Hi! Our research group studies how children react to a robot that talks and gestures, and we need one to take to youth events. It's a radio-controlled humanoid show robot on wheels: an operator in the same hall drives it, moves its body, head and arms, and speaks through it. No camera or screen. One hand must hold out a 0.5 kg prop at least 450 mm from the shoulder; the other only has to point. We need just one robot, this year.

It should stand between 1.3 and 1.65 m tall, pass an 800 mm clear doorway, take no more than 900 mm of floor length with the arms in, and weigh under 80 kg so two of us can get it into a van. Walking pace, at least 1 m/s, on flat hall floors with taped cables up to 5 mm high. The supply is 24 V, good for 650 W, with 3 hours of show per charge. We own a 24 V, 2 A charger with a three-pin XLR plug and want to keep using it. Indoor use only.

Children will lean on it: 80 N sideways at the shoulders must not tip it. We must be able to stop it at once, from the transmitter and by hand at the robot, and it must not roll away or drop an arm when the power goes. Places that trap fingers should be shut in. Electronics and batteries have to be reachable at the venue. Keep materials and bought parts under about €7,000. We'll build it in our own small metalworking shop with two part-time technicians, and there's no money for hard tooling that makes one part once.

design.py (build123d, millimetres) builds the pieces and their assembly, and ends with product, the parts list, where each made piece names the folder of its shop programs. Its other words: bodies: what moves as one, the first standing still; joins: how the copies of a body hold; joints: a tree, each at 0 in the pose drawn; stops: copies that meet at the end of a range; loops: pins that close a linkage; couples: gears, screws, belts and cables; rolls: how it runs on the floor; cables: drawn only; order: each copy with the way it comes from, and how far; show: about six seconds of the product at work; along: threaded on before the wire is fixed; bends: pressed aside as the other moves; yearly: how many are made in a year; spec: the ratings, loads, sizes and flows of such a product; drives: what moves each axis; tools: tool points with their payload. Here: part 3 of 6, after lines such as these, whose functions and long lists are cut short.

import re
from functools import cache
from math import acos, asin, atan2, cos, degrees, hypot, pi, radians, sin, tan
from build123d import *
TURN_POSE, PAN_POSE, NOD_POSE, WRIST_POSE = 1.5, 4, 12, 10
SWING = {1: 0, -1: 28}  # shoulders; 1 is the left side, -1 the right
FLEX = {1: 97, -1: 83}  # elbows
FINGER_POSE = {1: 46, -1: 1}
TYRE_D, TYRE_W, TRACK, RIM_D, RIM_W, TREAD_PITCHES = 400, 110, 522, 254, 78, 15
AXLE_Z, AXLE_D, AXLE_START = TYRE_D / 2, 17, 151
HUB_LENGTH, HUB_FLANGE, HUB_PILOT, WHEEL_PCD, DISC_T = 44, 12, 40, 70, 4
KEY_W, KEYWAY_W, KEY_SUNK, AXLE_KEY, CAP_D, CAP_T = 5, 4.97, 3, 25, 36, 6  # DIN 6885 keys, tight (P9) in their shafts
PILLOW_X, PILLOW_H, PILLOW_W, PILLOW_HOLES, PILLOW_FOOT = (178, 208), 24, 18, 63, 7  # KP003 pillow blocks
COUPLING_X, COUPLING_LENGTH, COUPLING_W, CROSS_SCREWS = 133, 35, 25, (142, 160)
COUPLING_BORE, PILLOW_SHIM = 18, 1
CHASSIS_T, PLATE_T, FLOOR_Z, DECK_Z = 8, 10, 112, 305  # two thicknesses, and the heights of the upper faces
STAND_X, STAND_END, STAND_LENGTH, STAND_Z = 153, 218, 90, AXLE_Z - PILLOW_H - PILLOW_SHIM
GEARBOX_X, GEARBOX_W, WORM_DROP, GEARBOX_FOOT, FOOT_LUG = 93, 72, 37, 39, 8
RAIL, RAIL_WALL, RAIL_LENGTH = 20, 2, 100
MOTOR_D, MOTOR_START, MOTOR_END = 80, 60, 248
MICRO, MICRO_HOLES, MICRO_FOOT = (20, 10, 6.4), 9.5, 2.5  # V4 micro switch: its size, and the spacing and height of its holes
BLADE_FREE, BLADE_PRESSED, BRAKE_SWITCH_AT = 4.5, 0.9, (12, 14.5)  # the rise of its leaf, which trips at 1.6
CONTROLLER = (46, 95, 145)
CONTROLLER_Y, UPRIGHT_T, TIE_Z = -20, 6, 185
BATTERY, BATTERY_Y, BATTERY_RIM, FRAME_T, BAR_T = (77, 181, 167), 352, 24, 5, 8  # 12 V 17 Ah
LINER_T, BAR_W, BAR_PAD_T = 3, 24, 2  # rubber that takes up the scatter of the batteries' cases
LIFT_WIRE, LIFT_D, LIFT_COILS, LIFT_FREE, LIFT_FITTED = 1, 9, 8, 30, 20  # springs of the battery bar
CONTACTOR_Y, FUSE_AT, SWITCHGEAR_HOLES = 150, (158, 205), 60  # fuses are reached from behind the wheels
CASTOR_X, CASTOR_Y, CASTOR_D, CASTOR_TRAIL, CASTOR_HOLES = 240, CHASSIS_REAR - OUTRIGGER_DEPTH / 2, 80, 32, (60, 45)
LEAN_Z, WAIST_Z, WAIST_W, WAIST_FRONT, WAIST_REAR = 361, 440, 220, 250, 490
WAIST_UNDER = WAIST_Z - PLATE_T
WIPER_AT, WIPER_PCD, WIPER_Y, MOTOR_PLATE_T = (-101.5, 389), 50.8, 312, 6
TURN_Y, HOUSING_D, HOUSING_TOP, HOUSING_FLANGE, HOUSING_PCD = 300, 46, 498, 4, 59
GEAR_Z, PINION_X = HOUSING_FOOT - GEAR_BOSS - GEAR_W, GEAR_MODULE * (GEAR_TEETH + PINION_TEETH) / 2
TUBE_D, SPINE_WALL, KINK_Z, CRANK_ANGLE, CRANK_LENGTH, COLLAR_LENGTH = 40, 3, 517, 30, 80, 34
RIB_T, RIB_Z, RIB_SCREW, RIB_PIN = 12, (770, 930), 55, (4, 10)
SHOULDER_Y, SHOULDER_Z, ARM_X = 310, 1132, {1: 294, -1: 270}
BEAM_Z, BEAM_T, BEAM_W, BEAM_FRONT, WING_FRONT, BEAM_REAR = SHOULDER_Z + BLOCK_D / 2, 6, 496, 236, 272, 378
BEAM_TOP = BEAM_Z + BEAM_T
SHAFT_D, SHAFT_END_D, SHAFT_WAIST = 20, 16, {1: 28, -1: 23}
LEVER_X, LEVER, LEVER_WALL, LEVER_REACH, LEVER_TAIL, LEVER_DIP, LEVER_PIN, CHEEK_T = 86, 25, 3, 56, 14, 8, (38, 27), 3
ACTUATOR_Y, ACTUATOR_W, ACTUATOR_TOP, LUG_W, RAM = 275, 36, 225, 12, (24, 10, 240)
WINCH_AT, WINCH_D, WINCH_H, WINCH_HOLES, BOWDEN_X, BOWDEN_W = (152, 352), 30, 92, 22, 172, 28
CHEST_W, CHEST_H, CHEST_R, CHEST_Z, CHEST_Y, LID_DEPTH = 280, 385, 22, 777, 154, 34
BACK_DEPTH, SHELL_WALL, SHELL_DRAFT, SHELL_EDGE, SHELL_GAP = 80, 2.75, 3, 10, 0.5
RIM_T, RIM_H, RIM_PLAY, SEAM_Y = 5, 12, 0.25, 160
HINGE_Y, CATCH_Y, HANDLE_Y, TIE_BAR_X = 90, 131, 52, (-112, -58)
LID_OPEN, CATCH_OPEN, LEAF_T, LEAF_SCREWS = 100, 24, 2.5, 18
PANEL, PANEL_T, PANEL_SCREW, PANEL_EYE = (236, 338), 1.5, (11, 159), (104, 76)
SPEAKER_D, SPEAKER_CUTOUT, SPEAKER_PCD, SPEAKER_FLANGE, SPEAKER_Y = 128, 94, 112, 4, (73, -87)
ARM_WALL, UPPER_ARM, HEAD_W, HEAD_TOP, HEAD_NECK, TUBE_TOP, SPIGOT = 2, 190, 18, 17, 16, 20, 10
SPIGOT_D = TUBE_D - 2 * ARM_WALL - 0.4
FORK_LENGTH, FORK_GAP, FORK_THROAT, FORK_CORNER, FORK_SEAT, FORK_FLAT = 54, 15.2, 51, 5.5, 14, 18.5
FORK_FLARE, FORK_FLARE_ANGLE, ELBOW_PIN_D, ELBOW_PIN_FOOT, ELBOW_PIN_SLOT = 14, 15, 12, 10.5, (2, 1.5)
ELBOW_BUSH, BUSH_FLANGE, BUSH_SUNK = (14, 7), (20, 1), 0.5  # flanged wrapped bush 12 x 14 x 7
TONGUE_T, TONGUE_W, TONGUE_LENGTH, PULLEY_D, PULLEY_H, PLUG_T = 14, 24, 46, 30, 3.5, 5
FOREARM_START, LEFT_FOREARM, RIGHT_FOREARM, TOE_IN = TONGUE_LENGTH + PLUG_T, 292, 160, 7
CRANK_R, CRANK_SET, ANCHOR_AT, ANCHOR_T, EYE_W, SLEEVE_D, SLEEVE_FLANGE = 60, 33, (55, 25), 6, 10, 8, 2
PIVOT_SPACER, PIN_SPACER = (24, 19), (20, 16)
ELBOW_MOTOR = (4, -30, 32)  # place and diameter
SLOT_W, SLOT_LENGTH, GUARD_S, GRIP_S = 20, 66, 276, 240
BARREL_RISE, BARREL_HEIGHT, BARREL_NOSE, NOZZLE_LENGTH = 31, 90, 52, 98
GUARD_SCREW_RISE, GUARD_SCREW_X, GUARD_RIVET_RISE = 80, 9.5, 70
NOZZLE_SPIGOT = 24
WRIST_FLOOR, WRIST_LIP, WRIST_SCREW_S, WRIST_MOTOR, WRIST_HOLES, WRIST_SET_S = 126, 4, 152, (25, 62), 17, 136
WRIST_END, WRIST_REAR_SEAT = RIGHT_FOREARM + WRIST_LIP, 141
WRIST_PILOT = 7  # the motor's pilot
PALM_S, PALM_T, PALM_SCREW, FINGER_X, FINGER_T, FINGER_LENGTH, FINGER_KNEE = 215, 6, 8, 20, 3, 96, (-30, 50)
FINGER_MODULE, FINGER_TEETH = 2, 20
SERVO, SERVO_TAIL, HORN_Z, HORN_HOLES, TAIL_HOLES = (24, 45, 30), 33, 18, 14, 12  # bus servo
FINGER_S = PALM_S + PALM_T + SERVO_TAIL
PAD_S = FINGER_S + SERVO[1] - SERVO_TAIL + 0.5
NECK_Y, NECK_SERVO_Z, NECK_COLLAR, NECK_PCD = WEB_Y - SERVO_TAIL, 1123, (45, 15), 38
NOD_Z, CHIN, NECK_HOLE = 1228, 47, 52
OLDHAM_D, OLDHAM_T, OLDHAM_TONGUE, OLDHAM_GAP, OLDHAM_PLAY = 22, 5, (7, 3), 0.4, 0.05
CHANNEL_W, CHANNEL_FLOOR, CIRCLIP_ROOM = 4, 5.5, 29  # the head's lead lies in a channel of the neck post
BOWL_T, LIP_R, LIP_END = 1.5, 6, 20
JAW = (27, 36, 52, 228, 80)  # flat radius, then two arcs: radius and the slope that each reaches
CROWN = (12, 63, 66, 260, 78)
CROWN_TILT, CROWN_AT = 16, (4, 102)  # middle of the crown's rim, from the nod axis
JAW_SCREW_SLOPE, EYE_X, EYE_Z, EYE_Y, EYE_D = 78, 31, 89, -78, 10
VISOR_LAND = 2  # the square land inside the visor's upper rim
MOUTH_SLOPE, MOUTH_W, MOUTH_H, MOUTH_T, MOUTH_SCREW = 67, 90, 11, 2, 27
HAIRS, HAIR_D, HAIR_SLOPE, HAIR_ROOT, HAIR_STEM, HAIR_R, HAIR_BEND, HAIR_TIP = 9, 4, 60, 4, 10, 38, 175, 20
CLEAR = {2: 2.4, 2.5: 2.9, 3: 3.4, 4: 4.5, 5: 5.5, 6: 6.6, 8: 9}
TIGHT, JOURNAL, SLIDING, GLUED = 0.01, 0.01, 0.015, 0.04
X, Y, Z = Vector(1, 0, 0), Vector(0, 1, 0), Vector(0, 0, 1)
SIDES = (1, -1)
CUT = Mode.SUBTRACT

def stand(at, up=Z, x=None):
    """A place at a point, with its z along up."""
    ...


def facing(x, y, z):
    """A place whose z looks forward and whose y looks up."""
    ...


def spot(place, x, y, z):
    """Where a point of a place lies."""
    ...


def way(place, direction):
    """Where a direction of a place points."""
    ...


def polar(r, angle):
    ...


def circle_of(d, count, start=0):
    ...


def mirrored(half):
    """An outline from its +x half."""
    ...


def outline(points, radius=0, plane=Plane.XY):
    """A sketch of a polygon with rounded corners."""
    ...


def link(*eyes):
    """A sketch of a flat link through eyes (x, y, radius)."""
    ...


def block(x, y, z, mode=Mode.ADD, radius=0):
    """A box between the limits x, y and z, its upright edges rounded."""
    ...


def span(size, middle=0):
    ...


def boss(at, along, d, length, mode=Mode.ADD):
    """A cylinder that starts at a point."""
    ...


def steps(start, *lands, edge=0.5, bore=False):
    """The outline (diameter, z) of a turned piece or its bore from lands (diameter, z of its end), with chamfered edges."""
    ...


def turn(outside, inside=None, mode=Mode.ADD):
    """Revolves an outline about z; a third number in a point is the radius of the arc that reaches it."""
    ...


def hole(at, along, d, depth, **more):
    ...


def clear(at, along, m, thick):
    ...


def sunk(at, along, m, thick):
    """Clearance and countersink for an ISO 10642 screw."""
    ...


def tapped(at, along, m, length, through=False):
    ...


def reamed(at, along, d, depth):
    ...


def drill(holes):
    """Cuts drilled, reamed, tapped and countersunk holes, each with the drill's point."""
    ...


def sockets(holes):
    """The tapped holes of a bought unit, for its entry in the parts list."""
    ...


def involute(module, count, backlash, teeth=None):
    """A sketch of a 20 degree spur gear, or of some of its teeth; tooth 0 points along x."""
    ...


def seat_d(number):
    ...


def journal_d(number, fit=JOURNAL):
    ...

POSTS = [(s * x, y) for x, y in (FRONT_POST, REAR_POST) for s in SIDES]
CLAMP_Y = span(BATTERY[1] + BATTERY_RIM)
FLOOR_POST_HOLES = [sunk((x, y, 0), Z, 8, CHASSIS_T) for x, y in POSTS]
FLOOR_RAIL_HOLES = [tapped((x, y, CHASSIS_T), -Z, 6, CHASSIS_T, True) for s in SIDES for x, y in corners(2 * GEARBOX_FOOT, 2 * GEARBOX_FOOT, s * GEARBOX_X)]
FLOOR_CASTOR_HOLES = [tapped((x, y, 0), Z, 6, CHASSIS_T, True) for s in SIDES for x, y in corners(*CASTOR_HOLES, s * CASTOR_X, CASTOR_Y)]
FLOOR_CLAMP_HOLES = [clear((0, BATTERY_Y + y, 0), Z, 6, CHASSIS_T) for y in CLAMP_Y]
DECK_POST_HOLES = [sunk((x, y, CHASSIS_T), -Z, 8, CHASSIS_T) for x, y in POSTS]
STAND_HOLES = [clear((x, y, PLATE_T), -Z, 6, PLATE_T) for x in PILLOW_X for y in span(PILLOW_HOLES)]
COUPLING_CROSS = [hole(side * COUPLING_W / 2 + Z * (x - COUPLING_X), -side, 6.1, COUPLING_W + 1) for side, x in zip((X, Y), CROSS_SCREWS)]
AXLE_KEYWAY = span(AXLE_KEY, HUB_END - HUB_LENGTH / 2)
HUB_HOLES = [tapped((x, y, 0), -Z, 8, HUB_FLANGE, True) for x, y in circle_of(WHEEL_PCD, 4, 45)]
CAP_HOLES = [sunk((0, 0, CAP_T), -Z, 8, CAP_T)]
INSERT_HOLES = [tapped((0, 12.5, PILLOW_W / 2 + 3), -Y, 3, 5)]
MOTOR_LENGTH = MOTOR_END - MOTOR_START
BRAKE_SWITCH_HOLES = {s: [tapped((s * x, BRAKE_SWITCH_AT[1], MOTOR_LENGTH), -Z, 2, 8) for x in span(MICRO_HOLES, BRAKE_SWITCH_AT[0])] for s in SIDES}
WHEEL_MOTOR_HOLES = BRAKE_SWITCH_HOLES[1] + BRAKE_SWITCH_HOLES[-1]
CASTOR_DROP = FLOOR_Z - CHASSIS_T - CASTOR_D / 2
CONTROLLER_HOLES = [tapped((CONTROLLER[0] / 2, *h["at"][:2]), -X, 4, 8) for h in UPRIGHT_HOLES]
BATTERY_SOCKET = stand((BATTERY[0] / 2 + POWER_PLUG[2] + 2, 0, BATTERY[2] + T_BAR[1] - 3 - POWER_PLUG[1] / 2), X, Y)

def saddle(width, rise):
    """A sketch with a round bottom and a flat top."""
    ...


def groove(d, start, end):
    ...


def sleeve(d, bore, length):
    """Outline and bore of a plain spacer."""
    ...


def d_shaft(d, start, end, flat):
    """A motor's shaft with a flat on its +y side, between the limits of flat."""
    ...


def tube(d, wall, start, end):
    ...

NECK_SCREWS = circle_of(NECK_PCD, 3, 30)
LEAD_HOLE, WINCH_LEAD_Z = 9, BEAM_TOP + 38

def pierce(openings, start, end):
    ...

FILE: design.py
@cache
def make_loudspeaker():
    with BuildPart() as part:
        turn([(60, -48), (60, -30), (SPEAKER_CUTOUT - 2, -14), (SPEAKER_CUTOUT - 2, 0), (SPEAKER_D, 0), (SPEAKER_D, 2), (SPEAKER_D - 4, SPEAKER_FLANGE),
              (76, SPEAKER_FLANGE), (76, 1), (64, 0, 4), (24, -20, -50), (20, -20), (20, -6), (17, -6), (15, -9), (4, -3, 9), (3, -4), (0, -4)])
        pierce([(x, y, CLEAR[4]) for x, y in circle_of(SPEAKER_PCD, 4, 45)], 0, SPEAKER_FLANGE)
    return part.part


# Case fittings: z stands out from the rims, and the lid lies toward +x
HINGE_W, LEAF_W, KNUCKLE_D, KNUCKLE_W, HEEL = 32, 25, 4.6, 10, 6
CATCH_W, HASP_W, HASP_Z, HASP_PIVOT, LUG_FACE = 42, 35.6, (4.4, 8), (-7, 6.2), 6


def leaf(side, width):
    """A fitting's plate on one of the rims."""
    block(sorted((side * 0.2, side * RIM_H)), span(width), (0, LEAF_T), radius=1)
    pierce([(side * RIM_H / 2, y, CLEAR[3]) for y in span(LEAF_SCREWS)], 0, LEAF_T)


@cache
def make_hinge_base():
    """The open lid's rim comes to rest on its two heels."""
    foot = Vector(0, LEAF_T) + Vector(polar(LEAF_T, LID_OPEN - 90))
    heel = [(p.X, p.Y) for p in (Vector(-2, 1), foot, foot + Vector(polar(HEEL, LID_OPEN)), Vector(-10, LEAF_T))]
    with BuildPart() as part:
        leaf(-1, HINGE_W)
        boss((0, -HINGE_W / 2, LEAF_T), Y, KNUCKLE_D, HINGE_W)
        boss((0, -KNUCKLE_W / 2 - 0.1, LEAF_T), Y, KNUCKLE_D + 0.2, KNUCKLE_W + 0.2, CUT)
        for s in SIDES:
            extrude(outline(heel, plane=Plane.XZ.offset(s * HINGE_W / 2)), (HINGE_W - LEAF_W) / 2 - 0.3, dir=s * Y)
        boss((0, -HINGE_W / 2, LEAF_T), Y, 2.4, HINGE_W)
    return part.part


@cache
def make_hinge_leaf():
    with BuildPart() as part:
        leaf(1, LEAF_W)
        boss((0, -HINGE_W / 2, LEAF_T), Y, KNUCKLE_D + 0.2, HINGE_W, CUT)
        boss((0, -KNUCKLE_W / 2, LEAF_T), Y, KNUCKLE_D, KNUCKLE_W)
        block((1, 4), span(KNUCKLE_W), (1, LEAF_T))
        boss((0, -KNUCKLE_W / 2, LEAF_T), Y, 2.5, KNUCKLE_W, CUT)
    return part.part


@cache
def make_catch_base():
    x, z = HASP_PIVOT
    with BuildPart() as part:
        leaf(-1, CATCH_W)
        for s in SIDES:
            block(span(7, x), sorted((s * (HASP_W / 2 + 0.1), s * CATCH_W / 2)), (LEAF_T, HASP_Z[1] + 0.6))
            block((-3, -1), span(4, s * (HASP_W / 2 - 3)), (LEAF_T, HASP_Z[0]))
        boss((x, -CATCH_W / 2, z), Y, 2.1, CATCH_W, CUT)
    return part.part


@cache
def make_catch_hasp():
    """Its over-centre spring holds the bar down behind the keeper's lug; pressing its tails flips it open, and there it stays."""
    x, z = HASP_PIVOT
    with BuildPart() as part:
        block((-RIM_H, 10), span(HASP_W), HASP_Z)
        block((-RIM_H, LUG_FACE + 0.2), span(LEAF_SCREWS + 6.4), HASP_Z, CUT)
        for s in SIDES:
            boss((x, s * CATCH_W / 2, z), -s * Y, 2, 5)
    return part.part


@cache
def make_catch_keeper():
    with BuildPart() as part:
        leaf(1, LEAF_W)
        extrude(outline([(0.5, LEAF_T), (LUG_FACE, LEAF_T), (LUG_FACE, HASP_Z[1]), (LUG_FACE - 1, HASP_Z[1])], plane=Plane.XZ), 5.5, both=True)
    return part.part


@cache
def make_case_handle():
    with BuildPart() as part:
        block(span(RIM_H), span(2 * HANDLE_Y + 26), (0, LEAF_T), radius=3)
        block(span(RIM_H), span(2 * HANDLE_Y - 12), (0, 7), radius=3)
        pierce([(0, y, CLEAR[3]) for y in span(2 * HANDLE_Y)], 0, LEAF_T)
    return part.part


TIE_BAR_H, TIE_BAR_ENDS = 10, (-132, -34)
TIE_BAR_HOLES = [clear((x, -TIE_BAR_H, 0), Y, 3, TIE_BAR_H) for x in TIE_BAR_X]

TIE_BAR_HOLES += [hole((x + s * 6, -TIE_BAR_H / 2, BEAM_T / 2), -Z, 5, BEAM_T + 1) for x, s in zip(TIE_BAR_ENDS, SIDES)]


@cache
def make_tie_bar():
    """Its eyes take cable ties."""
    with BuildPart() as part:
        block(TIE_BAR_ENDS, (-TIE_BAR_H, 0), span(BEAM_T), radius=3)
        drill(TIE_BAR_HOLES)
    return part.part


# ---------------------------------------------------------------- arms
ARM_HEAD = steps(-TUBE_TOP - SPIGOT, (SPIGOT_D, -TUBE_TOP), (TUBE_D, -HEAD_NECK), (34, HEAD_TOP))
ARM_HEAD_HOLES = [reamed((HEAD_W / 2, 0, 0), -X, SHAFT_END_D, HEAD_W + 1), reamed((0, 17, 0), -Y, 6, 35)]


@cache
def make_arm_head():
    with BuildPart() as part:
        turn(ARM_HEAD)
        for s in SIDES:
            block(span(TUBE_D, s * (TUBE_D + HEAD_W) / 2), span(TUBE_D), (-HEAD_NECK, HEAD_TOP), CUT)
        drill(ARM_HEAD_HOLES)
    return part.part


ARM_PORT, ARM_PORT_D = -48, 18
ARM_TUBE = (FORK_LENGTH - UPPER_ARM, -TUBE_TOP)
ARM_TUBE_HOLES = [hole((-TUBE_D / 2, 0, ARM_PORT), X, ARM_PORT_D, 10)]


@cache
def make_arm_tube():
    with BuildPart() as part:
        tube(TUBE_D, ARM_WALL, *ARM_TUBE)
        drill(ARM_TUBE_HOLES)
    return part.part


FORK_END = FORK_LENGTH + SPIGOT
FORK = [(0, -TUBE_D / 2), (TUBE_D, 0, TUBE_D / 2), *steps(0, (TUBE_D, FORK_LENGTH), (SPIGOT_D, FORK_END))[2:]]
ELBOW_PIN_LENGTH = FORK_FLAT + ELBOW_PIN_FOOT
FORK_WIRES = [(5, y) for y in span(25)]
FORK_SPOT_FACES = [hole((-TUBE_D / 2, 0, 0), X, 13.5, TUBE_D / 2 - FORK_SEAT, angle=180), hole((TUBE_D / 2, 0, 0), -X, 25, TUBE_D / 2 - FORK_FLAT, angle=180)]
FORK_BORE = hole((TUBE_D / 2, 0, 0), -X, ELBOW_PIN_D - 0.2, TUBE_D / 2 + ELBOW_PIN_FOOT, ream=ELBOW_PIN_D, angle=180)
FORK_HOLES = [hole((-FORK_SEAT, 0, 0), X, 8.2, FORK_SEAT - ELBOW_PIN_FOOT + 1)]
FORK_HOLES += [h for x, y in FORK_WIRES for h in (hole((x, y, FORK_END), -Z, 5.5, 6), hole((x, y, FORK_END), -Z, 2.5, FORK_END - FORK_THROAT + 4))]


@cache
def make_elbow_fork():
    """The origin is the elbow; its cheeks are reamed in line and flared at their tips, and the sheaths of the Bowden cord end in its spigot."""
    mouth = FORK_GAP / 2 + (TUBE_D - FORK_FLARE) * tan(radians(FORK_FLARE_ANGLE))
    with BuildPart() as part:
        turn(FORK)
        extrude(outline([(x, z) for z, xs in ((-TUBE_D, span(FORK_GAP)), (FORK_THROAT, span(-FORK_GAP))) for x in xs], FORK_CORNER, Plane.XZ), TUBE_D, both=True, mode=CUT)
        extrude(outline(mirrored([(mouth, -TUBE_D), (FORK_GAP / 2, -FORK_FLARE)]), plane=Plane.XZ), TUBE_D, both=True, mode=CUT)
        drill([*FORK_SPOT_FACES, FORK_BORE, *FORK_HOLES])
    return part.part


ELBOW_PIN = steps(0, (ELBOW_PIN_D - 0.03, ELBOW_PIN_LENGTH), edge=0.6)
ELBOW_PIN_HOLES = [tapped((0, 0, 0), Z, 8, 17), hole((0, 0, ELBOW_PIN_LENGTH), -Z, 8.5, ELBOW_PIN_LENGTH - 17)]


@cache
def make_elbow_pin():  # lies in both cheeks; the elbow's screw draws it against the floor of one, so the fork isn't squeezed
    with BuildPart() as part:
        turn(ELBOW_PIN)
        block(span(ELBOW_PIN_D), span(ELBOW_PIN_SLOT[0]), (ELBOW_PIN_LENGTH - ELBOW_PIN_SLOT[1], ELBOW_PIN_LENGTH), CUT)
        drill(ELBOW_PIN_HOLES)
    return part.part


@cache
def make_elbow_bush():
    with BuildPart() as part:
        turn(steps(0, BUSH_FLANGE, (ELBOW_BUSH[0] + 0.03, ELBOW_BUSH[1]), edge=0.3), steps(0, (ELBOW_PIN_D, ELBOW_BUSH[1]), edge=0.3, bore=True))
    return part.part


def tongue(head, *lever):
    """A sketch of a forearm's tongue: the bushes' eye, a neck along -y and, if given, a lever."""
    with BuildSketch() as sketch:
        Circle(head / 2)
        Rectangle(TONGUE_W, TONGUE_LENGTH, align=(Align.CENTER, Align.MAX))
        if lever:
            add(link(*lever))
        fillet([v for v in sketch.vertices() if abs(hypot(v.X, v.Y) - head / 2) < 0.01 and abs(v.Y) > 0.01], 6)
    return sketch.sketch


BUSH_RECESS = BUSH_FLANGE[0] + 0.5
BUSH_HOLES = [{**reamed((0, 0, TONGUE_T - BUSH_SUNK), -Z, ELBOW_BUSH[0], TONGUE_T), "countersink": ELBOW_BUSH[0] + 2},
              hole((0, 0, BUSH_SUNK), Z, ELBOW_BUSH[0] - 0.2, 2, countersink=ELBOW_BUSH[0] + 2)]


def bush_seat():  # each bush is pressed in until its flange lies in its recess
    for z in (0, TONGUE_T - BUSH_SUNK):
        boss((0, 0, z), Z, BUSH_RECESS, BUSH_SUNK, CUT)
    drill(BUSH_HOLES)


NIPPLES = (-45, -15)  # where the cord's ends are knotted, degrees
NIPPLE_HOLES = [hole((*polar(PULLEY_D / 2 + 1.8, a), 0), Z, d, depth) for a in NIPPLES for d, depth in ((3.5, 5), (2, TONGUE_T - PULLEY_H + 1))]


@cache
def make_left_tongue():  # its boss is the elbow's pulley
    with BuildPart() as part:
        extrude(tongue(TUBE_D), TONGUE_T - PULLEY_H)
        boss((0, 0, 0), Z, PULLEY_D, TONGUE_T)
        bush_seat()
        drill(NIPPLE_HOLES)
    return part.part


CRANK_PIN = polar(CRANK_R, 90 - CRANK_SET)
RIGHT_TONGUE_HOLES = [hole((*CRANK_PIN, TONGUE_T), -Z, 6.1, TONGUE_T + 1)]


@cache
def make_right_tongue():
    """Runs on behind the elbow as the actuator's lever."""
    with BuildPart() as part:
        extrude(tongue(34, (0, 0, 11), (*CRANK_PIN, 8)), TONGUE_T)
        bush_seat()
        drill(RIGHT_TONGUE_HOLES)
    return part.part


PLUG = steps(TONGUE_LENGTH, (TUBE_D, FOREARM_START), (SPIGOT_D, FOREARM_START + 6))


@cache
def make_forearm_plug():
    with BuildPart() as part:
        turn(PLUG)
    return part.part


LEFT_FOREARM_HOLES = [hole((0, -TUBE_D / 2, s), Y, 4.5, 5) for s in (GRIP_S, GUARD_S)]


@cache
def make_left_forearm():
    with BuildPart() as part:
        tube(TUBE_D, ARM_WALL, FOREARM_START, LEFT_FOREARM)
        with BuildSketch(Plane((0, 0, LEFT_FOREARM), Z, Y)):
            SlotOverall(2 * SLOT_LENGTH, SLOT_W + 0.6)
        extrude(amount=TUBE_D, mode=CUT)
        drill(LEFT_FOREARM_HOLES)
    return part.part


BARREL = stand((0, BARREL_HEIGHT, GRIP_S), (0, *polar(1, 90 - BARREL_RISE)), X)
GUARD_SCREW_HOLES = [hole((s * GUARD_SCREW_X, GUARD_SCREW_RISE, GUARD_S), -s * X, 2.3, 7.5) for s in SIDES]


@cache
def make_pointer():
    """Pistol-shaped body: grip, guard and the rear of the barrel; printed"""
    floor = -TUBE_D / 2 + ARM_WALL
    with BuildPart() as barrel:
        turn([(0, -46), (26, -36, 14), (36, -6, 90), (25, BARREL_NOSE - 3, 190), (25, BARREL_NOSE)])
    with BuildPart() as seat:
        block(span(TUBE_D), (floor - 2, 0), (GRIP_S - 20, LEFT_FOREARM))
        boss((0, 0, 0), Z, -2 * floor, LEFT_FOREARM, CUT)
    with BuildPart() as guard:
        turn([*steps(floor, (SLOT_W, -8), (15, 6), (SLOT_W, 14), edge=1.5)[:-1], (14, 16), (17, 50, 150), (14, 92, 150), (17, 96), (17, 106)])
    with BuildPart() as part:
        add(BARREL * barrel.part)
        add(stand((0, 0, GUARD_S), Y, X) * guard.part)
        boss((-GUARD_SCREW_X, GUARD_SCREW_RISE, GUARD_S), X, 7, 2 * GUARD_SCREW_X)
        boss((-GUARD_SCREW_X, GUARD_RIVET_RISE, GUARD_S), X, 5, 2 * GUARD_SCREW_X)
        with BuildSketch(Plane((0, floor, GRIP_S), Z, Y)):
            SlotOverall(27, SLOT_W)
        extrude(amount=BARREL_HEIGHT - floor)
        add(seat.part, mode=CUT)
        boss(spot(BARREL, 0, 0, BARREL_NOSE), way(BARREL, -Z), 10.2, NOZZLE_SPIGOT + 2, CUT)
        for s in (GRIP_S, GUARD_S):
            boss((0, floor, s), Y, 3.4, 16, CUT)
        drill(GUARD_SCREW_HOLES)
    return part.part


NOZZLE = [(9, -NOZZLE_SPIGOT), (10, 0.5 - NOZZLE_SPIGOT), (10, 0), (20, 0), (21, 0.5), (21, 4), (15, NOZZLE_LENGTH - 0.5), (14, NOZZLE_LENGTH)]
NOZZLE_HOLES = [hole((0, 0, NOZZLE_LENGTH), -Z, 6, 20)]


@cache
def make_nozzle():
    with BuildPart() as part:
        turn(NOZZLE)
        drill(NOZZLE_HOLES)
    return part.part


ANCHOR_HOLES = [hole((*ANCHOR_AT, ANCHOR_T), -Z, 6.1, ANCHOR_T + 1)]


@cache
def make_anchor():  # holds the tail of the elbow's actuator
    x, y = ANCHOR_AT
    with BuildPart() as part:
        with BuildSketch():
            add(link((TUBE_D / 2 + 2, -44, 16), (x, y, 9)))
            Rectangle(TUBE_D, 200, mode=CUT)
        extrude(amount=ANCHOR_T)
        drill(ANCHOR_HOLES)
    return part.part


PIN_SLEEVE = (steps(0, (14, SLEEVE_FLANGE), (SLEEVE_D - 0.05, SLEEVE_FLANGE + EYE_W + 0.4), edge=0.2), [(6.1, 0), (6.1, SLEEVE_FLANGE + EYE_W + 0.4)])
PIVOT_COLLAR, PIN_COLLAR = sleeve(PIVOT_SPACER[0], 8.5, PIVOT_SPACER[1]), sleeve(PIN_SPACER[0], 6.5, PIN_SPACER[1])


@cache
def make_pin_sleeve():  # the actuator's eyes turn on it
    with BuildPart() as part:
        turn(*PIN_SLEEVE)
    return part.part


@cache
def make_pivot_collar():
    with BuildPart() as part:
        turn(*PIVOT_COLLAR)
    return part.part


@cache
def make_pin_collar():
    with BuildPart() as part:
        turn(*PIN_COLLAR)
    return part.part


@cache
def make_elbow_actuator():  # the origin is the tail pin; its motor lies behind the upper arm
    x, y, d = ELBOW_MOTOR
    with BuildPart() as part:
        extrude(Plane.YZ * saddle(16, 12), EYE_W / 2, both=True)
        block((-11, 6.5), (y, 10), (11, 28), radius=4)
        block((-11, 6.5), span(18), (28, 154), radius=4)
        boss((x, y, 11), Z, d + 2, 17)
        boss((x, y, 28), Z, d, 72)
        boss((0, 0, 14), Z, 10.1, 140, CUT)
        boss((-EYE_W, 0, 0), X, SLEEVE_D, 2 * EYE_W, CUT)
    return part.part


@cache
def make_elbow_ram():
    with BuildPart() as part:
        boss((-EYE_W / 2, 0, 0), X, 17, EYE_W)
        boss((0, 0, -5), -Z, 9.95, 143)
        boss((-EYE_W, 0, 0), X, SLEEVE_D, 2 * EYE_W, CUT)
    return part.part


WRIST_SCREW_HOLES = [clear((0, s * TUBE_D / 2, WRIST_SCREW_S), -s * Y, 3, ARM_WALL + 1) for s in SIDES]
FOREARM_PORT = 72
RIGHT_FOREARM_HOLES = WRIST_SCREW_HOLES + [hole((-TUBE_D / 2, 0, FOREARM_PORT), X, LEAD_HOLE, 5)]


@cache
def make_right_forearm():
    with BuildPart() as part:
        tube(TUBE_D, ARM_WALL, FOREARM_START, RIGHT_FOREARM)
        drill(RIGHT_FOREARM_HOLES)
    return part.part


WRIST_HOUSING = steps(WRIST_FLOOR, (SPIGOT_D, RIGHT_FOREARM), (TUBE_D, WRIST_END))
WRIST_BORE = steps(WRIST_FLOOR, (WRIST_PILOT, WRIST_FLOOR + 3), (22, WRIST_REAR_SEAT), (seat_d("6802"), WRIST_END - 5), (seat_d("6803"), WRIST_END), edge=0.3, bore=True)
WRIST_MOTOR_HOLES = [clear((x, 0, WRIST_FLOOR), Z, 2.5, 3) for x in span(WRIST_HOLES)]
WRIST_HOUSING_HOLES = WRIST_MOTOR_HOLES + [tapped((0, s * SPIGOT_D / 2, WRIST_SCREW_S), -s * Y, 3, 6, True) for s in SIDES]
WRIST_HOUSING_HOLES += [hole((*polar(SPIGOT_D / 2, 90 + WRIST_POSE), WRIST_SET_S), (*polar(-1, 90 + WRIST_POSE), 0), 4, 9)]


@cache
def make_wrist_housing():  # the hole that centres the motor is reamed in one chucking with the bearings' seats
    with BuildPart() as part:
        turn(WRIST_HOUSING, WRIST_BORE)
        drill(WRIST_HOUSING_HOLES)
    return part.part


WRIST_SHAFT = steps(WRIST_FLOOR + 6, (13, WRIST_REAR_SEAT), (journal_d("6802", -GLUED), WRIST_REAR_SEAT + 5), (journal_d("6803", -GLUED), WRIST_END), (19.5, WRIST_END + 1.5), (26, PALM_S), (6, PALM_S + 4), edge=0.3)
WRIST_GROOVE = (11, *span(4, WRIST_SCREW_S))  # the tips of the housing's screws run in it and keep the hand on
WRIST_SET = [tapped((0, 6.5, WRIST_SET_S), -Y, 3, 5.5)]
WRIST_SHAFT_HOLES = [reamed((0, 0, WRIST_FLOOR + 6), Z, 4, 9), *WRIST_SET] + [tapped((0, y, PALM_S), -Z, 4, 12) for y in span(2 * PALM_SCREW)]


@cache
def make_wrist_shaft():
    with BuildPart() as part:
        turn(WRIST_SHAFT)
        groove(*WRIST_GROOVE)
        drill(WRIST_SHAFT_HOLES)
    return part.part


WRIST_MOTOR_SOCKETS = [tapped((x, 0, 0), -Z, 2.5, 6) for x in span(WRIST_HOLES)]


@cache
def make_wrist_motor():
    with BuildPart() as part:
        turn(steps(-WRIST_MOTOR[1], (20, 10 - WRIST_MOTOR[1]), (WRIST_MOTOR[0] - 1, -24), (WRIST_MOTOR[0], 0), (WRIST_PILOT - 0.02, 2.5)))
        boss((0, 0, -10), Z, 4.1, 13, CUT)
        drill(WRIST_MOTOR_SOCKETS)
    return part.part


@cache
def make_wrist_motor_shaft():
    with BuildPart() as part:
        d_shaft(4, -9.9, 14, (5, 14))
    return part.part


PALM_SHAFT_HOLES = [sunk((0, y, PALM_T), -Z, 4, PALM_T) for y in span(2 * PALM_SCREW)]
PALM_CLAW_HOLES = [clear((s * FINGER_X, y, 0), Z, 3, PALM_T) for s in SIDES for y in span(TAIL_HOLES)]
PALM_HOLES = PALM_SHAFT_HOLES + PALM_CLAW_HOLES + [hole((0, 0, PALM_T), -Z, 6.1, PALM_T + 1)]


@cache
def make_palm():
    with BuildPart() as part:
        extrude(outline(mirrored([(12, -30), (33, -8), (33, 8), (12, 30)]), 4), PALM_T)
        drill(PALM_HOLES)
    return part.part


FLAG_T, FLAG_EYE = 2, (-46, 17)


@cache
def make_cable_flag():
    """Holds the claw's lead clear of the fingers."""
    with BuildPart() as part:
        extrude(outline([(-14.5, -12), (-14.5, 12), (-36, 30), (-64, 27), (-71, -24)], 2), FLAG_T)
        pierce([(*FLAG_EYE, 10)] + [(-FINGER_X, y, CLEAR[3]) for y in span(TAIL_HOLES)], 0, FLAG_T)
    return part.part


CLAW_BLOCK_X, CLAW_BLOCK_H = (-FINGER_X - SERVO[0] / 2, FINGER_X - SERVO[0] / 2 - 1), 2 * HORN_Z - 0.4
CLAW_BLOCK_LENGTH = PAD_S - PALM_S - PALM_T
CLAW_BLOCK_HOLES = [reamed((-FINGER_X, SERVO_TAIL, CLAW_BLOCK_H), -Z, 6, CLAW_BLOCK_H + 1), tapped((0, CLAW_BLOCK_LENGTH, CLAW_BLOCK_H / 2), -Y, 4, 10)]
CLAW_BLOCK_HOLES += [tapped((-FINGER_X, 0, z), Y, 3, 10) for z in span(TAIL_HOLES, CLAW_BLOCK_H / 2)]


@cache
def make_claw_block():
    with BuildPart() as part:
        block(CLAW_BLOCK_X, (0, CLAW_BLOCK_LENGTH), (0, CLAW_BLOCK_H), radius=4)
        drill(CLAW_BLOCK_HOLES)
    return part.part


PAD_H = 9
PAD = steps(0, (34, 4), (20, PAD_H), edge=1)
PAD_HOLES = [clear((0, 0, PAD_H), -Z, 4, PAD_H)]


@cache
def make_palm_pad():
    with BuildPart() as part:
        turn(PAD)
        drill(PAD_HOLES)
    return part.part


FINGER_PINS = [FINGER_KNEE, (0, FINGER_LENGTH)]


@cache
def make_finger_plate():
    """Its teeth mesh with those of the other finger."""
    with BuildPart() as part:
        with BuildSketch():
            add(involute(FINGER_MODULE, FINGER_TEETH, 0.2, range(-5, 4)))
            add(link((0, 0, 13), (*FINGER_KNEE, 9), (0, FINGER_LENGTH, 7)))
            with Locations((0, 0), *[(x, 0) for x in span(HORN_HOLES)], *FINGER_PINS):
                Circle(CLEAR[3] / 2, mode=CUT)
        extrude(amount=FINGER_T)
    return part.part


FINGER_PIN = steps(-HORN_Z, (5.95, HORN_Z), edge=0.3)
FINGER_PIN_HOLES = [tapped((0, 0, s * HORN_Z), -s * Z, 3, 7) for s in SIDES]


@cache
def make_finger_pin():
    with BuildPart() as part:
        turn(FINGER_PIN)
        drill(FINGER_PIN_HOLES)
    return part.part


SERVO_SOCKETS = [tapped((0, -SERVO_TAIL, z), Y, 3, 7) for z in span(TAIL_HOLES)]
HORN_SOCKETS = [tapped((x, 0, s * HORN_Z), -s * Z, 3, 5) for s in SIDES for x in span(HORN_HOLES)]


@cache
def make_servo():
    with BuildPart() as part:
        block(span(SERVO[0]), (-SERVO_TAIL, SERVO[1] - SERVO_TAIL), span(SERVO[2]), radius=3)
        turn([(20.4, -HORN_Z), (20.4, 7.1 - HORN_Z), (6.2, 7.1 - HORN_Z), (6.2, HORN_Z - 7.1), (20.4, HORN_Z - 7.1), (20.4, HORN_Z)], mode=CUT)
        drill(SERVO_SOCKETS)
    return part.part


@cache
def make_servo_horn():  # output horn and idler horn
    with BuildPart() as part:
        turn(steps(-HORN_Z, (20, 7 - HORN_Z), (6, HORN_Z - 7), (20, HORN_Z), edge=0.3))
        drill(HORN_SOCKETS)
        pierce([(0, y, 3) for y in span(HORN_HOLES)], HORN_Z - 5, HORN_Z)
    return part.part


# ---------------------------------------------------------------- neck and head
COLLAR = steps(0, (NECK_COLLAR[0], NECK_COLLAR[1]), edge=1)
COLLAR_BORE = steps(0, (seat_d("6804"), 14), (27, NECK_COLLAR[1]), edge=0.3, bore=True)  # for two bearings
COLLAR_HOLES = [tapped((x, y, 0), Z, 3, 8) for x, y in NECK_SCREWS]


@cache
def make_neck_collar():
    with BuildPart() as part:
        turn(COLLAR, COLLAR_BORE)
        drill(COLLAR_HOLES)
    return part.part


HORN_TOP = NECK_SERVO_Z + HORN_Z
OLDHAM = steps(0, (OLDHAM_D, OLDHAM_T + OLDHAM_TONGUE[1]), edge=0.3)
OLDHAM_SLOT = (3 + OLDHAM_PLAY, 3.5, span(2, HORN_HOLES / 2))  # width, depth and the centres of its ends


@cache
def make_oldham_disc():  # slides on the horn's pins and, at right angles, in the post's slot, so the servo needn't lie on the post's axis
    width, depth, (near, far) = OLDHAM_SLOT
    with BuildPart() as part:
        turn(OLDHAM)
        for s in SIDES:
            block(span(2 * OLDHAM_D), (s * (OLDHAM_TONGUE[0] - OLDHAM_PLAY) / 2, s * OLDHAM_D), (OLDHAM_T, OLDHAM[-1][1]), CUT)
        with BuildSketch():
            with Locations(*[(0, y) for y in span(HORN_HOLES)]):
                SlotCenterToCenter(far - near, width, 90)
        extrude(amount=depth, mode=CUT)
    return part.part


POST_FOOT, POST_TOP, POST_WEB, NECK_POST_D = HORN_TOP + OLDHAM_T + OLDHAM_GAP, NOD_Z - SERVO_TAIL, 20, 23
NECK_POST = steps(POST_FOOT, (journal_d("6804"), BEAM_TOP + 14), (NECK_POST_D, POST_TOP))
CIRCLIP_GROOVE = (19, BEAM_TOP - 1.3, BEAM_TOP)  # DIN 471
NECK_POST_HOLES = [h for x in span(TAIL_HOLES) for h in (hole((x, 0, POST_FOOT), Z, 6, POST_TOP - POST_WEB - POST_FOOT, angle=180), clear((x, 0, POST_TOP), -Z, 3, POST_WEB))]


@cache
def make_neck_post():
    """The head's lead is laid in its channel before the bearings go on; it passes them, and the jaw's edge, below the post's skin."""
    with BuildPart() as part:
        turn(NECK_POST)
        groove(*CIRCLIP_GROOVE)
        block(span(CHANNEL_W), (CHANNEL_FLOOR, NECK_POST_D), (POST_FOOT, POST_TOP), CUT)
        block(span(NECK_POST_D), span(OLDHAM_TONGUE[0]), (POST_FOOT, POST_FOOT + OLDHAM_TONGUE[1]), CUT)
        drill(NECK_POST_HOLES)
    return part.part


@cache
def make_neck_circlip():
    lugs = [polar(11.3, 90 + s * 20) for s in SIDES]
    with BuildPart() as part:
        with BuildSketch():
            Circle(12)
            with Locations(*lugs):
                Circle(2.2)
                Circle(1, mode=CUT)
            Circle(CIRCLIP_GROOVE[0] / 2, mode=CUT)
            Rectangle(3, 14, align=(Align.CENTER, Align.MIN), mode=CUT)
        extrude(amount=1.2)
    return part.part


def bowl_point(shape, slope, out=0):
    """Radius and height of a bowl's inside where its wall has that slope, moved out from it."""
    flat, first, knee, second, _ = shape
    near = min(slope, knee)
    r = flat + first * sin(radians(near)) + second * (sin(radians(slope)) - sin(radians(near)))
    z = first * (1 - cos(radians(near))) + second * (cos(radians(near)) - cos(radians(slope)))
    return r + out * sin(radians(slope)), z - out * cos(radians(slope))


def lip_point(shape, slope, out=0):
    """The same on the flared lip."""
    r, z = bowl_point(shape, shape[4], LIP_R)
    return r - (LIP_R - out) * sin(radians(slope)), z + (LIP_R - out) * cos(radians(slope))


def bowl_hole(shape, slope, around, d):
    """A hole square to a bowl's wall."""
    r, z = bowl_point(shape, slope, BOWL_T)
    return hole((*polar(r, around), z), (*polar(-sin(radians(slope)), around), cos(radians(slope))), d, BOWL_T + 1)


def bowl(shape, centre_hole):
    with BuildSketch(Plane.XZ) as section:
        with BuildLine():
            for out in (0, BOWL_T):
                Line((centre_hole / 2, -out), bowl_point(shape, 0, out))
                for a, b in ((0, shape[2]), (shape[2], shape[4])):
                    ThreePointArc(*[bowl_point(shape, slope, out) for slope in (a, (a + b) / 2, b)])
                ThreePointArc(*[lip_point(shape, slope, out) for slope in (shape[4], (shape[4] + LIP_END) / 2, LIP_END)])
            Line((centre_hole / 2, 0), (centre_hole / 2, -BOWL_T))
            Line(lip_point(shape, LIP_END), lip_point(shape, LIP_END, BOWL_T))
        make_face()
    revolve(section.sketch.faces(), Axis.Z)


JAW_SCREW_HOLES = [bowl_hole(JAW, JAW_SCREW_SLOPE, a, 3.2) for a in (0, 90, 180)]
JAW_MOUTH_HOLES = [bowl_hole(JAW, MOUTH_SLOPE, s * MOUTH_SCREW - 90, 2.3) for s in SIDES]
JAW_HOLES = JAW_SCREW_HOLES + JAW_MOUTH_HOLES + [bowl_hole(JAW, MOUTH_SLOPE, a - 90, 4) for a in range(-18, 19, 6)]


@cache
def make_jaw_bowl():
    with BuildPart() as part:
        bowl(JAW, NECK_HOLE)
        drill(JAW_HOLES)
    return part.part


HAIR_ANGLES = [360 * k / HAIRS - 90 for k in range(HAIRS)]
CROWN_HOLES = [bowl_hole(CROWN, HAIR_SLOPE, a, HAIR_D + 0.1) for a in HAIR_ANGLES]
CROWN_DEPTH = lip_point(CROWN, LIP_END)[1]


@cache
def make_crown_bowl():
    with BuildPart() as part:
        bowl(CROWN, CLEAR[4])
        drill(CROWN_HOLES)
    return part.part


@cache
def make_hair():
    """Leaves the crown along z and curls toward x."""
    with BuildPart() as part:
        with BuildLine(Plane.XZ):
            stem = Line((0, -HAIR_ROOT), (0, HAIR_STEM))
            curl = CenterArc((HAIR_R, HAIR_STEM), HAIR_R, 180, -HAIR_BEND)
            Line(curl @ 1, curl @ 1 + (curl % 1) * HAIR_TIP)
        with BuildSketch(Plane.XY.offset(-HAIR_ROOT)):
            Circle(HAIR_D / 2)
        sweep()
    return part.part


IN_JAW = Pos(0, 0, BOWL_T - CHIN)
CROWN_RIM = Pos(0, *CROWN_AT) * Rot(-CROWN_TILT, 0, 0)
IN_CROWN = CROWN_RIM * Pos(0, 0, CROWN_DEPTH) * Rot(180, 0, 0)
LEG_T = 4


@cache
def make_visor():
    """The dark band between the bowls, with the eyes' sockets."""
    wall, rise = 2.5, BOWL_T - CHIN
    (low_r, low_z), (high_r, high_z) = bowl_point(JAW, JAW_SCREW_SLOPE - 2, -0.3), bowl_point(JAW, JAW[4], -0.3)
    low_z, high_z, top_r = low_z + rise, high_z + rise, lip_point(CROWN, LIP_END)[0] - 3
    with BuildPart() as part:
        for inset, drop, mode in ((0, 0, Mode.ADD), (wall, VISOR_LAND, CUT)):
            with BuildSketch(Plane.XY.offset(high_z)):
                Circle(high_r - inset)
            with BuildSketch(Plane(CROWN_RIM).offset(-drop)):
                Circle(top_r - inset)
            loft(mode=mode)
        boss(CROWN_RIM.position, way(CROWN_RIM, -Z), 2 * (top_r - wall), VISOR_LAND, CUT)
        turn([(2 * low_r, low_z), (2 * high_r, high_z)], [(2 * low_r - 16, low_z), (2 * low_r - 16, high_z - 2), (2 * (high_r - wall), high_z)])
        block(span(2 * low_r - 10), span(30, 6), (low_z, low_z + 4))
        block(span(20), span(2 * low_r - 10), (low_z, low_z + 4))
        for s in SIDES:
            extrude(Plane.YZ.offset(s * (HORN_Z + LEG_T / 2)) * saddle(26, low_z + 1), LEG_T / 2, both=True)
            boss((s * EYE_X, EYE_Y, EYE_Z), -Y, EYE_D + 4, 10)
            boss((s * EYE_X, EYE_Y, EYE_Z), -Y, EYE_D + 0.2, 20, CUT)
            for y in span(HORN_HOLES):
                boss((s * HORN_Z, y, 0), s * X, CLEAR[3], LEG_T, CUT)
        top, down = IN_CROWN.position, way(IN_CROWN, Z)
        boss(top, down, 14, (top.Z - low_z - 2) / -down.Z)
        boss(top, down, 3.4, 16, CUT)
        for h in JAW_SCREW_HOLES:
            boss(Vector(h["at"]) + Z * rise, h["along"], 2.4, 12, CUT)
    return part.part


@cache
def make_mouth():
    """A slotted strip with round ends that follows the jaw; in the jaw's coordinates."""
    reach, inner, outer = degrees(MOUTH_H / JAW[3]), BOWL_T + 0.02, BOWL_T + MOUTH_T
    slopes, half, middle = (MOUTH_SLOPE - reach, MOUTH_SLOPE, MOUTH_SLOPE + reach), 45, bowl_point(JAW, MOUTH_SLOPE, outer - 1)[1]
    with BuildPart() as part:
        with BuildSketch(Plane.XZ.rotated((0, 0, -90 - half))):
            with BuildLine():
                for out in (inner, outer):
                    ThreePointArc(*[bowl_point(JAW, slope, out) for slope in slopes])
                for slope in slopes[::2]:
                    Line(bowl_point(JAW, slope, inner), bowl_point(JAW, slope, outer))
            make_face()
        revolve(axis=Axis.Z, revolution_arc=2 * half)
        with BuildSketch(Plane((0, 0, middle), X, -Y)):
            SlotOverall(MOUTH_W, MOUTH_H)
            SlotOverall(62, 3.5, mode=CUT)
        extrude(amount=120, mode=Mode.INTERSECT)
        for h in JAW_MOUTH_HOLES:
            boss(Vector(h["at"]) - Vector(h["along"]) * 5, h["along"], 3.2, 8, CUT)
    return part.part


@cache
def make_eye():
    with BuildPart() as part:
        turn([(7, -8), (7, -2), (EYE_D + 1.5, -2), (EYE_D + 1.5, 0), (EYE_D, 0), (EYE_D, 9), (0, 14, EYE_D / 2)])
    return part.part


# ---------------------------------------------------------------- places of the links
FLOOR, DECK, WAIST = (Pos(0, 0, z) for z in (FLOOR_Z - CHASSIS_T, DECK_Z - CHASSIS_T, WAIST_UNDER))
FOOT, BATTERY_TOP = Pos(0, 0, DECK_Z), FLOOR_Z + BATTERY[2]
AXLES = {s: stand((0, 0, AXLE_Z), s * X, s * Y) for s in SIDES}
SHAFTS = {s: AXLES[s] * Rot(0, 0, -90 * s) for s in SIDES}
WHEELS = {s: SHAFTS[s] * Pos(0, 0, TRACK / 2) for s in SIDES}
CASTORS = {name: FLOOR * Pos(s * CASTOR_X, CASTOR_Y, 0) for name, s in zip(("castor", "second castor"), SIDES)}
LEAN = Pos(0, 0, LEAN_Z)
WIPER = facing(WIPER_AT[0], WIPER_Y, WIPER_AT[1])
TURN = Pos(0, TURN_Y, 0) * Rot(0, 0, TURN_POSE)
TORSO = TURN * Pos(0, -TURN_Y, 0)
CRANK = TURN * Pos(0, 0, KINK_Z) * Rot(CRANK_ANGLE, 0, 0)
BEAM = TORSO * Pos(0, 0, BEAM_Z)
CHEST = TORSO * facing(0, CHEST_Y, CHEST_Z)
TRAY_PLACE, FACE = CHEST * Pos(0, 0, SHELL_WALL - BACK_DEPTH), CHEST * Pos(0, 0, LID_DEPTH + PANEL_T)
SHOULDERS = {s: TORSO * Pos(0, SHOULDER_Y, SHOULDER_Z) * Rot(-SWING[s], 0, 0) for s in SIDES}
LEVERS = {s: SHOULDERS[s] * Pos(s * LEVER_X, 0, 0) * Rot(LEVER_DIP, 0, 0) for s in SIDES}
ARMS = {s: SHOULDERS[s] * Pos(s * ARM_X[s], 0, 0) * Rot(0, 0, TOE_IN * (s < 0)) for s in SIDES}
ELBOWS = {s: ARMS[s] * Pos(0, 0, -UPPER_ARM) for s in SIDES}
TONGUES = {s: ELBOWS[s] * Rot(-FLEX[s], 0, 0) * stand((-TONGUE_T / 2, 0, 0), X, Y) for s in SIDES}
FOREARMS = {s: ELBOWS[s] * Rot(180 - FLEX[s], 0, 0) for s in SIDES}  # z runs toward the hand, y is up
WRIST = FOREARMS[-1]
HAND = WRIST * Rot(0, 0, WRIST_POSE)
KNUCKLES = {s: HAND * stand((s * FINGER_X, 0, FINGER_S), s * Y, -s * X) for s in SIDES}
FINGERS = {s: KNUCKLES[s] * Rot(0, 0, FINGER_POSE[s]) for s in SIDES}
NECK = TORSO * Pos(0, NECK_Y, 0) * Rot(0, 0, PAN_POSE)
HEAD = NECK * Pos(0, 0, NOD_Z) * Rot(NOD_POSE, 0, 0)
WINCH = TORSO * Pos(*WINCH_AT, 0)
SIDE = {1: "left", -1: "right"}


def actuator(tail, pin, across):
    """Places of an actuator's case, at its tail pin, and of its ram, at the other pin."""
    case = stand(tail, pin - tail, across)
    return case, case * Pos(0, 0, (pin - tail).length)


ACTUATORS = {s: actuator(spot(TORSO, s * LEVER_X, ACTUATOR_Y, RIB_Z[0]), spot(LEVERS[s], 0, -LEVER_PIN[0], -LEVER_PIN[1]), way(TORSO, X)) for s in SIDES}
EYE_OFFSET = -SLEEVE_FLANGE - 0.2 - EYE_W / 2
ANCHOR = ARMS[-1] * stand((-TONGUE_T / 2, 0, 0), X, Y)
ELBOW_PINS = [ANCHOR * Pos(*ANCHOR_AT, 0), TONGUES[-1] * Pos(*CRANK_PIN, 0)]
ELBOW_ACTUATOR = actuator(*[spot(p, 0, 0, EYE_OFFSET) for p in ELBOW_PINS], way(ARMS[-1], X))

# ---------------------------------------------------------------- parts list: what each piece is, its body and its places
# Screws in tapped holes, set screws and plain nuts go in with medium threadlocker
PIECES, PLACES, BODIES, JOINS, GROMMETS, SPRING_PINS = {}, {}, {"chassis": []}, [], {}, {}
AL, SHEET, STEEL = "aluminium 6061-T6", "aluminium 5052-H32", "steel C45"
FLIP = Rot(180, 0, 0)


def enter(name, entry, bodies, places):
    PIECES[name], PLACES[name] = entry, list(places)
    for k in range(len(PLACES[name])):
        body = bodies if isinstance(bodies, str) else bodies[k * len(bodies) // len(PLACES[name])]
        BODIES.setdefault(body, []).append(f"{name}-{k + 1}")


def made(name, bodies, places, material=AL, finish="aluminium"):
    enter(name, {"folder": name.lower().replace(" ", "_"), "material": material, "finish": finish}, bodies, places)


def bought(name, what, bodies, places, finish=None, **more):
    finish = finish or ("zinc steel" if what.startswith(("ISO", "TAPPING", "ROD")) else None)
    enter(name, {"bought": what, **({"finish": finish} if finish else {}), **more}, bodies, places)

def bearing(name, number, outer_bodies, inner_bodies, places):
    bought(f"{name} outer ring", f"BEARING {number}", outer_bodies, places)
    bought(f"{name} inner ring", f"BEARING {number}", inner_bodies, places)


def seats(places, holes, grip=0):
    """Places of screws over holes, their heads so far above them."""
    return [p * stand(h["at"], -Vector(h["along"])) * Pos(0, 0, grip) for p in (places if isinstance(places, list) else [places]) for h in holes]


def both(text):
    return [text.format(SIDE[s]) for s in SIDES]


def each(name):
    return [f"{name}-{k + 1}" for k in range(len(PLACES[name]))]


def join(first, second, how):
    """Joins copies pair by pair; where one has more copies, they share the other's in turn."""
    a, b = (each(n) if n in PLACES else [n] for n in (first, second))
    count = max(len(a), len(b))
    JOINS.extend([a[k * len(a) // count], b[k * len(b) // count], how] for k in range(count))


def grommet(wall, d, thick, body, places, name=None):
    """Lines a cable's hole in that piece."""
    name = name or f"{wall} grommet"
    bought(name, f"cable grommet for a {d} hole, {thick:g} long", body, places, "black rubber", material="rubber", grams=round(0.006 * d * (thick + 3), 1))
    GROMMETS[name] = d, thick
    join(name, wall, "press")


def spring_pin(name, d, length, bodies, places, hub):
    bought(name, f"coiled spring pin ISO 8750 {d} x {length}", bodies, places, "blackened steel", material="spring steel", grams=round(0.0046 * d * d * length, 1))
    SPRING_PINS[name] = d, length
    join(name, hub, "press")


def parallel_key(name, length, bodies, places, shaft):
    bought(name, f"parallel key DIN 6885 A 5x5x{length}", bodies, places, "steel", material="steel", grams=round(0.18 * length, 1))
    join(name, shaft, "press")


# Chassis
made("Floor plate", "chassis", [FLOOR])
made("Deck", "chassis", [DECK])
made("Post", "chassis", [Pos(x, y, FLOOR_Z) for x, y in POSTS])
bought("Floor screw", "ISO10642 M8x25", "chassis", seats(FLOOR, FLOOR_POST_HOLES))
bought("Deck screw", "ISO10642 M8x25", "chassis", seats(DECK, DECK_POST_HOLES))
HALVES = [Pos(), Rot(0, 0, 180)]
made("Stand web", "chassis", [p * stand((STAND_X, 0, FLOOR_Z), X, Y) for p in HALVES])
made("Stand gusset", "chassis", [p * facing(0, PLATE_T / 2, FLOOR_Z) for p in HALVES])
made("Stand top", "chassis", [p * Pos(0, 0, STAND_Z - PLATE_T) for p in HALVES])
made("Upright", "chassis", [stand((CONTROLLER[0] / 2, CONTROLLER_Y, FLOOR_Z), X, Y)])
for welded, to in (("Stand web", "Floor plate"), ("Stand gusset", "Floor plate"), ("Stand top", "Stand web"), ("Stand top", "Stand gusset"), ("Upright", "Floor plate")):
    join(welded, to, "weld")  # TIG
made("Rail", "chassis", [Pos(x, 0, FLOOR_Z + RAIL / 2) for s in SIDES for x in span(2 * GEARBOX_FOOT, s * GEARBOX_X)])
WHEEL_DRIVE = "worm gear motor 24 V 200 W, 25:1 back-drivable, 58 rpm, with 6.7 W spring brake, hand release and mounting for its switch"
bought("Gearbox", WHEEL_DRIVE, "chassis", [Pos(s * GEARBOX_X, 0, AXLE_Z) for s in SIDES], "silver paint", material="aluminium", grams=2100)
bought("Wheel motor", WHEEL_DRIVE, "chassis", [stand((s * GEARBOX_X, MOTOR_START, AXLE_Z - WORM_DROP), Y, X) for s in SIDES], "black paint", material="steel", grams=3200,
       threads=sockets(WHEEL_MOTOR_HOLES))
bought("Brake lever", WHEEL_DRIVE, both("{} brake lever"), [p * Pos(0, 0, MOTOR_LENGTH) * Rot(0, 0, 90 - 90 * s) for s, p in zip(SIDES, PLACES["Wheel motor"])],
       "zinc steel", material="steel", grams=27)
MICRO_SWITCH = "micro switch V4 with leaf lever, 5 A"
BRAKE_SWITCHES = [p * stand((s * BRAKE_SWITCH_AT[0], BRAKE_SWITCH_AT[1], MOTOR_LENGTH + MICRO[2] / 2), -s * Z, s * X) for s, p in zip(SIDES, PLACES["Wheel motor"])]
bought("Brake switch", MICRO_SWITCH, "chassis", BRAKE_SWITCHES, "black plastic", material="PBT", grams=2)
bought("Brake switch lever", MICRO_SWITCH, "chassis", BRAKE_SWITCHES, "steel", material="stainless spring steel 301", grams=0.2, flexible=True)
bought("Brake switch screw", "ISO4762 M2x12", "chassis", [seat for s, p in zip(SIDES, PLACES["Wheel motor"]) for seat in seats(p, BRAKE_SWITCH_HOLES[s], MICRO[2])])
bought("Gearbox shaft", WHEEL_DRIVE, both("{} wheel"), SHAFTS.values(), "steel", material="steel", grams=165)
bought("Gearbox screw", "ISO4762 M6x35", "chassis", seats(FLOOR, FLOOR_RAIL_HOLES, RAIL + FOOT_LUG))
PILLOWS = [AXLES[s] * Pos(0, 0, x) * Rot(0, turned, 0) for s in SIDES for x, turned in zip(PILLOW_X, (0, 180))]
bought("Pillow block", "pillow block KP003, 17 bore", "chassis", PILLOWS, "silver paint", material="zinc", grams=110)
bought("Pillow insert", "pillow block KP003, 17 bore", both("{} wheel"), PILLOWS, "steel", material="steel", grams=45, threads=sockets(INSERT_HOLES))
bought("Insert set screw", "ISO4026 M3x4", both("{} wheel"), seats(PILLOWS, INSERT_HOLES))
bought("Pillow shim", "laminated shim 85 x 18 x 2, peeled to fit", "chassis", [Pos(s * x, 0, STAND_Z) for s in SIDES for x in PILLOW_X], "aluminium", material="aluminium", grams=4)
bought("Pillow screw", "ISO4762 M6x30", "chassis", seats(PLACES["Stand top"], STAND_HOLES, PILLOW_SHIM + PILLOW_FOOT))
bought("Pillow nut", "ISO10511 M6", "chassis", [p * FLIP for p in seats(PLACES["Stand top"], STAND_HOLES, -PLATE_T)])
made("Coupling", both("{} wheel"), [p * Pos(0, 0, COUPLING_X) for p in SHAFTS.values()], STEEL, "steel")
bought("Coupling screw", "ISO4762 M6x35", both("{} wheel"),
       [seat for s, p in zip(SIDES, PLACES["Coupling"]) for seat in seats(p * Rot(0, 0, 90 + 90 * s), COUPLING_CROSS[:1]) + seats(p, COUPLING_CROSS[1:])])
bought("Coupling nut", "ISO10511 M6", both("{} wheel"), [p * Pos(0, 0, -COUPLING_W) * FLIP for p in PLACES["Coupling screw"]])
made("Axle", both("{} wheel"), SHAFTS.values(), STEEL, "steel")
parallel_key("Axle key", AXLE_KEY, both("{} wheel"), [p * stand((0, AXLE_D / 2 - KEY_SUNK, sum(AXLE_KEYWAY) / 2), Y, Z) for p in SHAFTS.values()], "Axle")
made("Hub", both("{} wheel"), WHEELS.values())
made("Shaft cap", [*both("{} wheel"), "torso"], [*[p * Pos(0, 0, DISC_T) for p in WHEELS.values()], TURN * Pos(0, 0, GEAR_Z) * FLIP])
bought("Cap screw", "ISO10642 M8x20", [*both("{} wheel"), "torso"], seats(PLACES["Shaft cap"], CAP_HOLES))
SCOOTER_WHEEL = "scooter wheel, 10 inch rim with tubeless tyre 110/65-10"
bought("Tyre", SCOOTER_WHEEL, both("{} wheel"), [p * Rot(0, 90 - 90 * s, 0) for s, p in WHEELS.items()], "#3d3a38 rubber", material="rubber", grams=2300)
bought("Wheel rim", SCOOTER_WHEEL, both("{} wheel"), WHEELS.values(), "grey paint", material="aluminium", grams=1400)
bought("Wheel screw", "ISO4017 M8x16", both("{} wheel"), seats(PLACES["Hub"], HUB_HOLES, DISC_T))
SWIVEL_CASTOR = "swivel castor 80 mm, 100 kg"
bought("Castor plate", SWIVEL_CASTOR, "chassis", CASTORS.values(), "zinc steel", material="steel", grams=170)
bought("Castor fork", SWIVEL_CASTOR, [f"{name} fork" for name in CASTORS], CASTORS.values(), "zinc steel", material="steel", grams=190)
bought("Castor wheel", SWIVEL_CASTOR, [f"{name} wheel" for name in CASTORS], [p * stand((0, CASTOR_TRAIL, -CASTOR_DROP), X) for p in CASTORS.values()], "black rubber", material="rubber", grams=160)
bought("Castor screw", "ISO4762 M6x10", "chassis", seats(FLOOR, FLOOR_CASTOR_HOLES, 3))
RED_BLOCK = Pos(0, CONTROLLER_Y, FLOOR_Z)
bought("Wheel controller", "two-channel motor controller 24 V 2 x 50 A with brake outputs, inhibit input, ramps and current limits, set to 20 A", "chassis", [RED_BLOCK], "#c8281e paint", material="aluminium", grams=520, threads=sockets(CONTROLLER_HOLES))
bought("Controller screw", "ISO7380 M4x12", "chassis", seats(RED_BLOCK, CONTROLLER_HOLES, UPRIGHT_T))
bought("Cable tie", "cable tie 4.8 x 360", "chassis", [Pos(0, CONTROLLER_Y, TIE_Z)], "white plastic", material="PA6", grams=2, flexible=True)
join("Cable tie", "Wheel controller", "tie")
bought("Drive battery", "sealed lead battery 12 V 17 Ah with insulated T-bar and 50 A socket", "chassis", [Pos(0, BATTERY_Y, FLOOR_Z) * p * Pos(BATTERY[0] / 2, 0, 0) for p in HALVES], "black plastic", material="ABS", grams=5300)
bought("Battery plug", "keyed two-pole plug 50 A", "chassis", [p * BATTERY_SOCKET for p in PLACES["Drive battery"]], "grey plastic", material="PC", grams=30)
join("Battery plug", "Drive battery", "press")
made("Battery frame", "chassis", [Pos(0, BATTERY_Y, FLOOR_Z)])
made("Battery bar", "chassis", [Pos(0, BATTERY_Y, BATTERY_TOP + BAR_PAD_T)])
join("Battery frame", "Floor plate", "weld")
bought("Battery liner", "self-adhesive sponge rubber strip 5 x 3", "chassis", PLACES["Battery frame"], "black rubber", material="rubber EPDM", grams=3)
bought("Battery pad", "self-adhesive rubber strip 24 x 2", "chassis", [Pos(0, BATTERY_Y, BATTERY_TOP)], "black rubber", material="rubber EPDM", grams=10)
join("Battery liner", "Battery frame", "glue")
join("Battery pad", "Battery bar", "glue")
bought("Battery rod", "ROD M6x200", "chassis", seats(FLOOR, FLOOR_CLAMP_HOLES, 200 - CHASSIS_T - BATTERY[2] - BAR_PAD_T - BAR_T))
bought("Battery nut", "ISO10511 M6", "chassis", seats(FLOOR, FLOOR_CLAMP_HOLES))
made("Lifting spring", "chassis", [Pos(0, BATTERY_Y + y, FLOOR_Z + FRAME_T) for y in CLAMP_Y], "stainless steel 304", "steel")
bought("Spring nut", "ISO4032 M6", "chassis", [p * Pos(0, 0, LIFT_FITTED) for p in PLACES["Lifting spring"]])
bought("Contactor", "contactor 24 V coil, 100 A continuous, with auxiliary contact, coil diode and terminal boots", "chassis", [Pos(0, CONTACTOR_Y, FLOOR_Z)], "black plastic", material="PA6-GF30", grams=300)
FUSES = {s: Pos(s * FUSE_AT[0], FUSE_AT[1], FLOOR_Z) * Rot(0, 0, 90) for s in SIDES}
bought("Fuse holder", "covered MIDI fuse holder with 60 A fuse", "chassis", [FUSES[1]], "black plastic", material="PA6-GF30", grams=60)
